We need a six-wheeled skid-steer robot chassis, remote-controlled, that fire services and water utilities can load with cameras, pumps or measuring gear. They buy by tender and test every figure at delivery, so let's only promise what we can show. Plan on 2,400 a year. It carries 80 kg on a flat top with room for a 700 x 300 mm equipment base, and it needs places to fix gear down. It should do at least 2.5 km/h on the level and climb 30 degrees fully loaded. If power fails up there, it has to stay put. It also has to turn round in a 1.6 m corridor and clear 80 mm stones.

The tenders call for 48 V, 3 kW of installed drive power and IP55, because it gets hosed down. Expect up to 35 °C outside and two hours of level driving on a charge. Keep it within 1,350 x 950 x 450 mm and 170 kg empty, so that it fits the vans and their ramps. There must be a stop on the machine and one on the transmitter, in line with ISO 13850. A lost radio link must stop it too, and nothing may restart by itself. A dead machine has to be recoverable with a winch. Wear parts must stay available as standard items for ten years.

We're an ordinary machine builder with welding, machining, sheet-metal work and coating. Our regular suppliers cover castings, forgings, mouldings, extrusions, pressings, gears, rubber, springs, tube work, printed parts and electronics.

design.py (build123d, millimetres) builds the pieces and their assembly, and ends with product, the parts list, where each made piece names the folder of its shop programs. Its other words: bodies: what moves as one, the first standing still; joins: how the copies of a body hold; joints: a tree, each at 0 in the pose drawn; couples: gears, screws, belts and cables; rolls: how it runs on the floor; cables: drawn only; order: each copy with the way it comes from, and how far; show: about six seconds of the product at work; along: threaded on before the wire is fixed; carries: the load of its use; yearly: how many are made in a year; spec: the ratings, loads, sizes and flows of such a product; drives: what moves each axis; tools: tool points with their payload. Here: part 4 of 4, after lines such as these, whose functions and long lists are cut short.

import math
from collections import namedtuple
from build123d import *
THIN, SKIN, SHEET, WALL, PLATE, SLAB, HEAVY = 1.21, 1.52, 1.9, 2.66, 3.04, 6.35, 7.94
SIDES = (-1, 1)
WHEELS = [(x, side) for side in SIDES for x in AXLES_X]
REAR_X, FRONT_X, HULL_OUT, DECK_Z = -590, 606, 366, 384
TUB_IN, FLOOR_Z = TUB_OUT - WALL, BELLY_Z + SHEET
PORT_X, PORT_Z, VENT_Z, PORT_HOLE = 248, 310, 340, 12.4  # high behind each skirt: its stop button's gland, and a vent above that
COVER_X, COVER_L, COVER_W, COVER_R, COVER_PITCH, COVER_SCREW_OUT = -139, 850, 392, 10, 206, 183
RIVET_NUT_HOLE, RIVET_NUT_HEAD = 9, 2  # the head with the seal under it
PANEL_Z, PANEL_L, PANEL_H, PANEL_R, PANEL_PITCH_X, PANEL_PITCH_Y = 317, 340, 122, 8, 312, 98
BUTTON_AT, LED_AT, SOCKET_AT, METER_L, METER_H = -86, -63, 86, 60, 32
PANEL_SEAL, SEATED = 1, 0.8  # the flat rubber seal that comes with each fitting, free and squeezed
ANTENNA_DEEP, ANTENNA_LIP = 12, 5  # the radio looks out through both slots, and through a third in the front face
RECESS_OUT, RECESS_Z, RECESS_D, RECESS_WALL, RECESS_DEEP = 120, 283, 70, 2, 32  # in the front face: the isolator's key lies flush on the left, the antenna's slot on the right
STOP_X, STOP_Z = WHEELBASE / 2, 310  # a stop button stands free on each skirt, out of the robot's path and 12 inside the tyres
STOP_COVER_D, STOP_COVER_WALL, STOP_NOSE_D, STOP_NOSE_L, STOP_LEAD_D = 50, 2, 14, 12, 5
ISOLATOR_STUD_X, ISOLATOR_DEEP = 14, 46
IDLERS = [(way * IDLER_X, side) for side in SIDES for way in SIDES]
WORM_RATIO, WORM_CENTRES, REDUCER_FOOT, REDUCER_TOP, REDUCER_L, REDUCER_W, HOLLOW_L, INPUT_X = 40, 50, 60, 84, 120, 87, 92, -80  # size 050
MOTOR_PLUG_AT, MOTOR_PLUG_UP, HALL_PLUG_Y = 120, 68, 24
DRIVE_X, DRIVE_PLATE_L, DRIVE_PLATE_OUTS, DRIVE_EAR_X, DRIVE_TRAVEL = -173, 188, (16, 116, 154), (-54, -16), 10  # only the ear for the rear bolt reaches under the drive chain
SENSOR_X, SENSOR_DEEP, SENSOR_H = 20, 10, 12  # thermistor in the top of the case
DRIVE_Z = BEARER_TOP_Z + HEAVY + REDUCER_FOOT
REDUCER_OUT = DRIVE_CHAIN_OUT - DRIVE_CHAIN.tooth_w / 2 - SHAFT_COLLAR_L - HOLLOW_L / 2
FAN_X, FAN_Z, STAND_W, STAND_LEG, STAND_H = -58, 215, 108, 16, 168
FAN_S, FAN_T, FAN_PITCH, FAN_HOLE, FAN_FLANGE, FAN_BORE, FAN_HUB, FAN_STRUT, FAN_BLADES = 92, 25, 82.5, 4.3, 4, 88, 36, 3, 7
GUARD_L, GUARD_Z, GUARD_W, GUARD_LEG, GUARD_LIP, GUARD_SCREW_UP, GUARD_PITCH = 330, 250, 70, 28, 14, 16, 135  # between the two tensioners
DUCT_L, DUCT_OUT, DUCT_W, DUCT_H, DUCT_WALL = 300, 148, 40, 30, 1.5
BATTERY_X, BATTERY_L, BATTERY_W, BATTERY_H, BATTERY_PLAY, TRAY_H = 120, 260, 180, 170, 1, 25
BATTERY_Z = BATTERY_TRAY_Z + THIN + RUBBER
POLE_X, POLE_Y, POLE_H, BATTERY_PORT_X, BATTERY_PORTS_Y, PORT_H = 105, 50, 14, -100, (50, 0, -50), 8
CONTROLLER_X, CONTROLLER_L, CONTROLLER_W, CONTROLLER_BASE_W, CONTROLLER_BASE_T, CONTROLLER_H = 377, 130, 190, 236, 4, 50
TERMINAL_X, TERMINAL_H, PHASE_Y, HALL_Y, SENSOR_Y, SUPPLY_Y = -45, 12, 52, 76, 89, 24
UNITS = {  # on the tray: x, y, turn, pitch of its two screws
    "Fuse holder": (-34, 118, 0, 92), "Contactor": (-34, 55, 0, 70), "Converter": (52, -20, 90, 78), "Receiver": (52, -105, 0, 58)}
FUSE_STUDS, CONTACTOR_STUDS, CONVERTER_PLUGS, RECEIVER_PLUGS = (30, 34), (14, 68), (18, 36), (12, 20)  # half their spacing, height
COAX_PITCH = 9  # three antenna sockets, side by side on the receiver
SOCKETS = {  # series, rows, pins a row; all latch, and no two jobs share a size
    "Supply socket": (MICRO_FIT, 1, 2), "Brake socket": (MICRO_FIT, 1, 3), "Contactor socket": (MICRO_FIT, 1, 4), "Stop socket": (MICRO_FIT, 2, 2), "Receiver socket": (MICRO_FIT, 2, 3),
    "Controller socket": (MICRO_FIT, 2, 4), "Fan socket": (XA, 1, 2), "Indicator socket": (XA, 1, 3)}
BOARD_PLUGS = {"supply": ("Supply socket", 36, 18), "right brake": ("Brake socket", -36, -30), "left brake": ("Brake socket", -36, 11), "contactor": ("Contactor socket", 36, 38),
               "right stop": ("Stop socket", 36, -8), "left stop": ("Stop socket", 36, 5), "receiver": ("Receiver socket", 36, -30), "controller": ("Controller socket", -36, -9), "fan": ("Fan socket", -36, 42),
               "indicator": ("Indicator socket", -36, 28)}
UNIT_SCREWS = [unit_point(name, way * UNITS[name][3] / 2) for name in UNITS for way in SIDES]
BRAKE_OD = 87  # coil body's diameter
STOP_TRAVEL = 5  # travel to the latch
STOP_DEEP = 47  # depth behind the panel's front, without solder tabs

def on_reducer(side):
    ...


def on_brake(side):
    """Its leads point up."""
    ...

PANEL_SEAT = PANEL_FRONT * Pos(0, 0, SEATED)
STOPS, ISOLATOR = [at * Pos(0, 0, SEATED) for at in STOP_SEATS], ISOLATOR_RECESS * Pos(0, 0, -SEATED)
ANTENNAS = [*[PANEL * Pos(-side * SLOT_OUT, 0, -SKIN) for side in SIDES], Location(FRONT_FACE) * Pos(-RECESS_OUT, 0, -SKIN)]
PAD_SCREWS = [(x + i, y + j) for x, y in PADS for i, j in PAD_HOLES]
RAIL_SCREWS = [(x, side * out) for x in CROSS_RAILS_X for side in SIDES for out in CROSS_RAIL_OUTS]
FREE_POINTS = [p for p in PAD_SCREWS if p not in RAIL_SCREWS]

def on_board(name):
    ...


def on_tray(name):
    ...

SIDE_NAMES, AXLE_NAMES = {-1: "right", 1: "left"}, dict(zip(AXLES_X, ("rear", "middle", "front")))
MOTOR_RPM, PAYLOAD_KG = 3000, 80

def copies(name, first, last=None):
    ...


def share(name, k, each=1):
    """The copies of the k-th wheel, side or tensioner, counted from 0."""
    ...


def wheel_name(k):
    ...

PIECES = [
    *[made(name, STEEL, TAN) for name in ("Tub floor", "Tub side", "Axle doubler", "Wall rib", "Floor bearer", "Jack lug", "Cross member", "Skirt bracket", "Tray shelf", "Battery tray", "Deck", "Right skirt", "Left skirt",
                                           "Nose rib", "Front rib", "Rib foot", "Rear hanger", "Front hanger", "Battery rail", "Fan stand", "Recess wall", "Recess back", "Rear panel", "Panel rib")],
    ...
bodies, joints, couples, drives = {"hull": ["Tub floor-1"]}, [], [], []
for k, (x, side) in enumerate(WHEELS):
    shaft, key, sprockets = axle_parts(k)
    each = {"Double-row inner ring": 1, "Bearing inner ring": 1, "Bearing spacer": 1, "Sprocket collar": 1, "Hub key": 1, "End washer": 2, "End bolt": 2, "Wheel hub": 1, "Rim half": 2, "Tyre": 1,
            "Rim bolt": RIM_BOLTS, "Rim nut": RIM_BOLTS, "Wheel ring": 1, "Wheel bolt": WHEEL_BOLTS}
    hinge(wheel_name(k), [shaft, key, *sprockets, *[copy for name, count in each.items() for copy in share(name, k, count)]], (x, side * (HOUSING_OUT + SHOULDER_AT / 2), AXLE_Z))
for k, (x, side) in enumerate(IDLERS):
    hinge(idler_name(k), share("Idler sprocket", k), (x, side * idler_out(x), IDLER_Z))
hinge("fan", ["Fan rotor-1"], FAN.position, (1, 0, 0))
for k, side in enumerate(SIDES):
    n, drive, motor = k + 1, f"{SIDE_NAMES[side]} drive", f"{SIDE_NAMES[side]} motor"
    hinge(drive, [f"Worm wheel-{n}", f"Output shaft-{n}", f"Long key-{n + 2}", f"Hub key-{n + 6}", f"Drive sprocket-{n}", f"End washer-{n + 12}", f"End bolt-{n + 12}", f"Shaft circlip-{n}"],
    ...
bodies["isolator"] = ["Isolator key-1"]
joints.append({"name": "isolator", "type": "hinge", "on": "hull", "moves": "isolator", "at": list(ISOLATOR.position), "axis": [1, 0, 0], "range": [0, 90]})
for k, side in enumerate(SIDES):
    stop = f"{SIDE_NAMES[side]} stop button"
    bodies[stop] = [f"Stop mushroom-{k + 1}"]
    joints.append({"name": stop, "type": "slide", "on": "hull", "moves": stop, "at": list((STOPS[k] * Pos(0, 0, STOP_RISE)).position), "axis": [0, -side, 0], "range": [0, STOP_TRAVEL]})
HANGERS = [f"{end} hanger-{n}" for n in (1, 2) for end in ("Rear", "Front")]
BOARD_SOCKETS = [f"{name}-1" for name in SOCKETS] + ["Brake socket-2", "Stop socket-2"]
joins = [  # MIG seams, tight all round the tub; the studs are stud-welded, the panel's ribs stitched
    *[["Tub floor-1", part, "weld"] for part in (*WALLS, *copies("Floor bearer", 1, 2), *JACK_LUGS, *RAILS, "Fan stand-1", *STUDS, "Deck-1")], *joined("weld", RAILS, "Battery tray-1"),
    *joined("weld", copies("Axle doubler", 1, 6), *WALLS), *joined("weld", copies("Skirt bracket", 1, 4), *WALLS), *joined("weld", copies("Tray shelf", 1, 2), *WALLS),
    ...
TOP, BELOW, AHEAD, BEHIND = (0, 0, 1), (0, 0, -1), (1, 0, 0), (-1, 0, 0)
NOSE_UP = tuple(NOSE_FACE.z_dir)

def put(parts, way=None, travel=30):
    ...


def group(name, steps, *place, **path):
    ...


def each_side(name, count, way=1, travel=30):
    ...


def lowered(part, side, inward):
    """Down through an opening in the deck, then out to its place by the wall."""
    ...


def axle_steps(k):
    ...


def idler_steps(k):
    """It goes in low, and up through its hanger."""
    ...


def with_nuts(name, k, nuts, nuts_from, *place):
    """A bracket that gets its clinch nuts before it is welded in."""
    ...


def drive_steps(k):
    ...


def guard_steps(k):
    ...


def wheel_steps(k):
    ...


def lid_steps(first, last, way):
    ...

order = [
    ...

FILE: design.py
    put("Cross member-1", TOP), put(HANGERS, TOP, 90),
    *[step for k in range(4) for step in with_nuts("Skirt bracket", k, share("Skirt nut", k, 2), (0, -SIDES[k // 2], 0), TOP, 160)],
    *[step for k in range(2) for step in with_nuts("Tray shelf", k, copies("Shelf nut", 1, 4)[k::2], BELOW, TOP, 170)],
    *group("upper hull", [put("Deck-1"), put(copies("Shoulder nut", 1, len(PAD_SCREWS)), BELOW, 160), put("Recess wall-1", BEHIND), put("Recess back-1", BEHIND)], TOP, 170),
    put("Right skirt-1", (0, -1, 0), 80), put("Left skirt-1", (0, 1, 0), 80),
    put(copies("Rivet nut", 1, 12), TOP), put(copies("Rivet nut", 13, 20), NOSE_UP), put(copies("Rivet nut", 21, 24), BEHIND), *each_side("Skirt washer", 4, 1, 10), *each_side("Skirt screw", 4),
    *[put([f"{part}-{k + 1}" for part in ("Vent", "Vent seal", "Gland", "Gland seal")], (0, side, 0)) for k, side in enumerate(SIDES)], *[lowered(f"Port nut-{k + 1}", SIDES[k // 2], 80) for k in range(4)],
    *[{"put": [f"Antenna-{k + 1}"], "path": [[80, 0, 0], [0, -50 * side, 0], [0, 0, 150]]} for k, side in enumerate(SIDES)], {"put": ["Antenna-3"], "path": [[-80, 0, 0], [0, 0, 140]]},
    *[put([f"Stop {part}-{k + 1}" for part in ("button", "mushroom", "seal")], (0, side, 0), 50) for k, side in enumerate(SIDES)],
    *[{"put": [f"Stop {part}-{k + 1}"], "path": [[0, -50 * side, 0], [90, 0, 0], [0, 0, -250]]} for k, side in enumerate(SIDES) for part in ("nut", "contacts", "cover")],
    *[{"put": [f"Wear strip-{k + 1}"], "path": [[0, 0, 30], [0, -60 * side, 0], [0, 0, 300]]} for k, side in enumerate(SIDES)], put(copies("Strip screw", 1, 4), TOP),
    *[step for k in range(len(WHEELS)) for step in axle_steps(k)], *[step for k in range(len(IDLERS)) for step in idler_steps(k)],
    {"put": copies("Wheel chain", 1, 4), "in_place": "opened"}, *drive_steps(0), *drive_steps(1),
    put(["Fan frame-1", "Fan rotor-1"], TOP, 220), *[put(copies("Fan nut", 1, 4)[k::2], (0, side, 0), 20) for k, side in enumerate(SIDES)], put(copies("Fan screw", 1, 4), AHEAD),
    *guard_steps(0), *guard_steps(1),
    *[{"put": [part], "path": [[0, 0, 60], [60, 0, 0], [0, 0, 250]]} for part in ("Heat plate-1", "Motor controller-1")], put(copies("Stud nut", 1, 4), TOP),
    {"put": ["Isolator-1", "Isolator seal-1"], "path": [[-80, 0, 0], [0, 0, 140]]}, put("Isolator nut-1", AHEAD), put("Isolator key-1", AHEAD),
    *group("electrics", [put("Electrical tray-1"), put(copies("Unit nut", 1, len(UNIT_SCREWS)) + copies("Board standoff", 1, 4), BELOW, 12), put([f"{name}-1" for name in UNITS], TOP), put(copies("Unit screw", 1, len(UNIT_SCREWS)), TOP),
                         *group("board", [put("Interlock board-1"), put(BOARD_SOCKETS, TOP)], TOP), put(copies("Board screw", 1, 4), TOP)], TOP, 160), put(copies("Tray screw", 1, 4), TOP),
    put("Panel gasket-1", BEHIND),
    *group("rear panel", [put("Rear panel-1"), put(copies("Panel rib", 1, 2), AHEAD),
                          *[put([f"{part}-1", f"{name} seal-1"], BEHIND, 45) for part, name in (("Power button", "Button"), ("Battery meter", "Meter"), ("Charge socket", "Socket"))],
                          put(["Button nut-1", "Socket nut-1", "Indicator-1"], AHEAD, 45)], BEHIND, 50),
    *lid_steps(21, 24, BEHIND),
    put("Battery pad-1", TOP, 300), put("Battery-1", TOP, 300), *group("strap", [put("Battery strap-1"), put("Strap pad-1", BELOW, 200)], TOP, 300), put(copies("Stud nut", 5, 6), TOP),
    *[step for k in range(len(WHEELS)) for step in wheel_steps(k)],
    put(["Cover gasket-1", *copies("Shoulder plate", 1, 4)], TOP), put("Main cover-1", TOP), *lid_steps(1, 12, TOP), put(copies("Shoulder screw", 1, len(FREE_POINTS)), TOP),
    put("Hatch gasket-1", NOSE_UP), put("Hatch-1", NOSE_UP), *lid_steps(13, 20, NOSE_UP),
    put(copies("Rail spacer", 1, len(RAIL_SCREWS)), TOP), put(copies("Cross rail", 1, 2), TOP), put(copies("Rail screw", 1, len(RAIL_SCREWS)), TOP, 50),
]

# Rails
#   48 V, 80 A: battery, 100 A fuse, isolator, contactor with precharge, controller; 16 mm2. The power button wakes the battery's protection board.
#   24 V, 5 A: converter, fed from behind the isolator, to the interlock board (J1), which has a 3 A fuse for its 5 A plugs; the loads take 2.2 A.
#   24 V safe: the same rail through the first contacts of both stop buttons, in series (J2, J10); it alone feeds the contactor coil and the brakes.
#   5 V, 0.5 A: the board's regulator, for its logic and the receiver.
# Stopping and starting
#   Either contact of either stop button, the transmitter's stop switch or a lost link clears the board's latch: contactor, brakes and the controller's enable all drop.
#   Letting a button out starts nothing. Only a new press of the transmitter's start button sets the latch, and only if the contactor's mirror contact shows it open.
#   The contactor closes a second later; the controller then waits for both sticks to be centred.
# Loads and inputs
#   Each motor: one 50 A channel of the controller, by 3 x 6 mm2; its Hall sensors and winding thermistor by a shielded 7-core cable, and its reducer's thermistor by its own lead, to the same channel.
#   Each channel is set to 21 A up to 1400 rpm, falling to 16.5 A at 3000 as the reducer's rating does, and to 37 A, the peak, for 3 s; together they stay under the battery's 80 A.
#   The current is turned down from 70 C at a reducer, to nothing at 85 C, and from 110 C in a winding. Level driving loses about 150 W in all, the climb 500; with the fan the hull sheds 13 W/K.
#   When heat has taken a tenth off a channel's limit, the controller opens its brake contact, then cuts the current. That holds until a stop and a new start
#   have powered it up again, with the reducers below 60 C and the windings below 90.
#   Each brake, 0.83 A: transistor Q2 on the board (J4, J5), once the contactor is on and the controller's brake contact closes (J7).
#   Contactor coil, 0.3 A: transistor Q1; its mirror contact comes back by the same plug (J3). Fan: J8. Ready indicator: J9.
#   Receiver: J6; its two channels pass through the board to the controller (J7), and a coaxial lead runs to each antenna.
#   Battery meter and charging socket: each by its own plug to the battery's fused ports.
# The leads are tied to the ducts' fingers, to the hangers and to each other; ties and ring terminals aren't drawn
LANES = {  # in a duct: out, height, diameter
    "phases": (135.5, 6.5, 12), "hall": (133, 15.5, 5), "sensor": (132, 20.5, 3), "antenna": (144, 14, 3), "indicator": (144, 18, 3), "brake": (144, 23, 4),
    "meter": (150, 2.5, 4), "button": (157, 2.5, 4), "charge": (152, 4, 7)}
HEAVY_D, LEAD_D, WIRE_D, CABLE_BEND = 8, 4, 2.5, 3.6  # bends, in diameters
TERMINALS_X, MOTOR_PLUG_Z = CONTROLLER_X + TERMINAL_X, DRIVE_Z + WORM_CENTRES + MOTOR_PLUG_UP
RED_LEAD, BLACK_LEAD, GREY_LEAD = "red rubber", "black rubber", "grey plastic"


def cable(d, finish, *corners):
    """A cable that runs straight from corner to corner, and round each on its bend radius."""
    points = [Vector(p) for p in corners]
    ways = [(b - a).normalized() for a, b in zip(points, points[1:])]
    through = [(points[0], ways[0])]
    for p, a, b in zip(points[1:], ways, ways[1:]):
        reach = CABLE_BEND * d * math.tan(math.radians(a.get_angle(b)) / 2)
        through += [(p - a * reach, a), (p + b * reach, b)]
    through.append((points[-1], ways[-1]))
    return {"d": d, "finish": finish, "through": [["hull", [round(v, 2) for v in p], [round(v, 3) for v in way]] for p, way in through]}


def down(z, terminal):
    """From a height, straight down onto a terminal."""
    return [(terminal.X, terminal.Y, z), terminal]


def bridge(start, z, end):
    return [start, (start.X, start.Y, z), *down(z, end)]


def lane(name, side, x, lift=0):
    out, up, _ = LANES[name]
    return x, side * out, GUARD_Z + DUCT_WALL + up + lift


def stud(name, terminals, way):
    return (on_tray(name) * Pos(way * terminals[0], 0, terminals[1])).position


def plug(name):
    return (on_board(name) * Pos(0, 0, SOCKETS[BOARD_PLUGS[name][0]][0].plug_h)).position


def controller(y):
    return Vector(TERMINALS_X, y, FLOOR_Z + SLAB + CONTROLLER_H + TERMINAL_H)


def from_rear(name, start, side):
    """From the back of a fitting in the rear face into its lane."""
    return [start, (-535, start.Y, PANEL_Z), lane(name, side, -470, 20), lane(name, side, -380)]


def from_panel(name, at, deep, side):
    return from_rear(name, (PANEL_SEAT * Pos(at, 0, -deep)).position, side)


def antenna_lead(k):
    return (ANTENNAS[k] * Pos(0, 0, -ANTENNA_DEEP)).position


def coax_socket(way):
    return stud("Receiver", RECEIVER_PLUGS, 1) + (0, way * COAX_PITCH, 0)


PLUS, MINUS = (Vector(BATTERY_X + POLE_X, way * POLE_Y, BATTERY_Z + BATTERY_H + POLE_H) for way in (1, -1))
PORTS = [Vector(BATTERY_X + BATTERY_PORT_X, y, BATTERY_Z + BATTERY_H + PORT_H) for y in BATTERY_PORTS_Y]
SWITCHED, FUSED = ((ISOLATOR * Pos(way * ISOLATOR_STUD_X, 0, -ISOLATOR_DEEP)).position for way in SIDES)
CONVERTER_IN = stud("Converter", CONVERTER_PLUGS, 1)
cables = [
    cable(HEAVY_D, RED_LEAD, *bridge(PLUS, 342, stud("Fuse holder", FUSE_STUDS, -1))),
    cable(HEAVY_D, RED_LEAD, *down(308, stud("Fuse holder", FUSE_STUDS, 1))[::-1], (475, FUSED.Y, 308), FUSED + (-28, 0, 0), FUSED),
    cable(HEAVY_D, RED_LEAD, SWITCHED, SWITCHED + (-33, 0, 0), (465, 80, 340), *down(340, stud("Contactor", CONTACTOR_STUDS, 1))),
    cable(HEAVY_D, RED_LEAD, *bridge(stud("Contactor", CONTACTOR_STUDS, -1), 340, controller(SUPPLY_Y))),
    cable(HEAVY_D, BLACK_LEAD, *bridge(MINUS, 342, controller(-SUPPLY_Y))),
    cable(WIRE_D, RED_LEAD, SWITCHED + (4, -8, 0), SWITCHED + (4, -45, 0), *down(288, CONVERTER_IN + (2, 0, 0))),
    cable(WIRE_D, BLACK_LEAD, MINUS + (11, 0, -2), MINUS + (35, 0, -2), (310, 10, MINUS.Z - 2), (455, 10, 288), *down(288, CONVERTER_IN + (-2, 0, 0))),
    cable(LEAD_D, GREY_LEAD, *bridge(stud("Converter", CONVERTER_PLUGS, -1), 295, plug("supply"))),
    cable(LEAD_D, GREY_LEAD, *bridge(plug("contactor"), 300, (on_tray("Contactor") * Pos(0, -32, 24)).position)),
    cable(STOP_LEAD_D, "yellow plastic", (STOPS[0] * Pos(0, 0, -STOP_DEEP)).position, (STOP_X, -288, STOP_Z), (PORT_X, -240, PORT_Z), (PORT_X, -165, PORT_Z), (300, -100, 315), *down(315, plug("right stop"))),
    cable(STOP_LEAD_D, "yellow plastic", (STOPS[1] * Pos(0, 0, -STOP_DEEP)).position, (STOP_X, 288, STOP_Z), (PORT_X, 240, PORT_Z), (PORT_X, 165, PORT_Z), (300, 100, 315), (352, 65, 320), (352, -40, 320), *down(320, plug("left stop"))),
    cable(LEAD_D, GREY_LEAD, *bridge(plug("receiver"), 282, stud("Receiver", RECEIVER_PLUGS, -1))),
    cable(5, GREY_LEAD, *bridge(plug("controller"), 285, controller(0))),
    cable(LANES["antenna"][2], BLACK_LEAD, antenna_lead(2), antenna_lead(2) + (-25, 0, 0), *down(RECESS_Z, coax_socket(0))),
    cable(LANES["button"][2], GREY_LEAD, *from_panel("button", BUTTON_AT, 37, 1), lane("button", 1, -90), lane("button", 1, -45, 85), *down(339, PORTS[0])),
    cable(LANES["meter"][2], GREY_LEAD, *from_panel("meter", 0, 22, 1), lane("meter", 1, -125), lane("meter", 1, -80, 85), *down(339, PORTS[1])),
    cable(LANES["charge"][2], BLACK_LEAD, *from_panel("charge", SOCKET_AT, 30, -1), lane("charge", -1, -90), lane("charge", -1, -40, 85), *down(340, PORTS[2])),
    cable(LANES["indicator"][2], GREY_LEAD, *from_panel("indicator", LED_AT, SEATED + SHEET + 5, 1), lane("indicator", 1, 305), lane("indicator", 1, 354, 18), (354, 0, 296), *down(296, plug("indicator"))),
    cable(3, BLACK_LEAD, (FAN_X - FAN_T / 2, -20, FAN_Z + FAN_S / 2 - 5), (FAN_X - FAN_T / 2, -20, 348), (-20, -75, 348), (260, -75, 348), (320, -50, 305), *down(305, plug("fan"))),
]
for k, side in enumerate(SIDES):
    hand, plugs_x = SIDE_NAMES[side], DRIVE_X + INPUT_X - MOTOR_PLUG_AT
    brake_lead, sensor_lead = (on_brake(side) * Pos(0, -BRAKE_OD / 2 - 14.7, 18.7)).position, (on_reducer(side) * Pos(SENSOR_X, 0, REDUCER_TOP + SENSOR_H)).position
    for name, out, lift, turn, finish, end in (("phases", REDUCER_OUT, 35, 268, "orange rubber", PHASE_Y), ("hall", REDUCER_OUT + HALL_PLUG_Y, 40, 290, GREY_LEAD, HALL_Y)):
        cables.append(cable(LANES[name][2], finish, (plugs_x, side * out, MOTOR_PLUG_Z), (plugs_x + 40, side * out, MOTOR_PLUG_Z), lane(name, side, -260, lift), lane(name, side, -180),
                            lane(name, side, turn), *down(lane(name, side, turn)[2], controller(side * end))))
    cables += [cable(LANES["sensor"][2], GREY_LEAD, sensor_lead, sensor_lead + (0, 0, 25), lane("sensor", side, -120, 24), lane("sensor", side, -70), lane("sensor", side, 305),
                     *down(lane("sensor", side, 0)[2], controller(side * SENSOR_Y))),
               cable(LEAD_D, GREY_LEAD, brake_lead, brake_lead + (0, 0, 30), lane("brake", side, -425, 50), lane("brake", side, -355), lane("brake", side, 290), lane("brake", side, 344, 26),
                     (344, plug(f"{hand} brake").Y + 25 * side, 295), *down(295, plug(f"{hand} brake"))),
               cable(LANES["antenna"][2], BLACK_LEAD, *from_rear("antenna", antenna_lead(k), side), lane("antenna", side, 535),
                     *down(290, coax_socket(side)))]

RUN = 720
product = {
    "name": "Six-wheeled all-terrain robot chassis",
    "yearly": 2400,
    "pieces": {name: entry for piece in PIECES for name, entry in piece.items()},
    "bodies": bodies, "joins": joins, "joints": joints, "couples": couples, "drives": drives, "cables": cables, "order": order,
    "rolls": {"along": [1, 0, 0], "wheels": [[wheel_name(k), f"Tyre-{k + 1}"] for k in range(len(WHEELS))], "driven_by": wheel_name(1)},
    "tools": [{"on": "Main cover-1", "at": [COVER_X, 0, DECK_Z + RIVET_NUT_HEAD + PLATE], "payload_kg": PAYLOAD_KG}],
    "carries": [{"on": ["Main cover-1"], "newtons": round(9.81 * PAYLOAD_KG)}],  # with the cross rails off
    "show": [{"move": {"right drive": RUN, "left drive": RUN}, "seconds": 3}, {"move": {"right drive": 0, "left drive": 0}, "seconds": 3}, {"move": {"left stop button": STOP_TRAVEL}, "seconds": 0.5}],
    "spec": {"size": [1215, 840, 420], "grams": 150000, "volts": 48, "watts": 3000, "ip": 55},
}
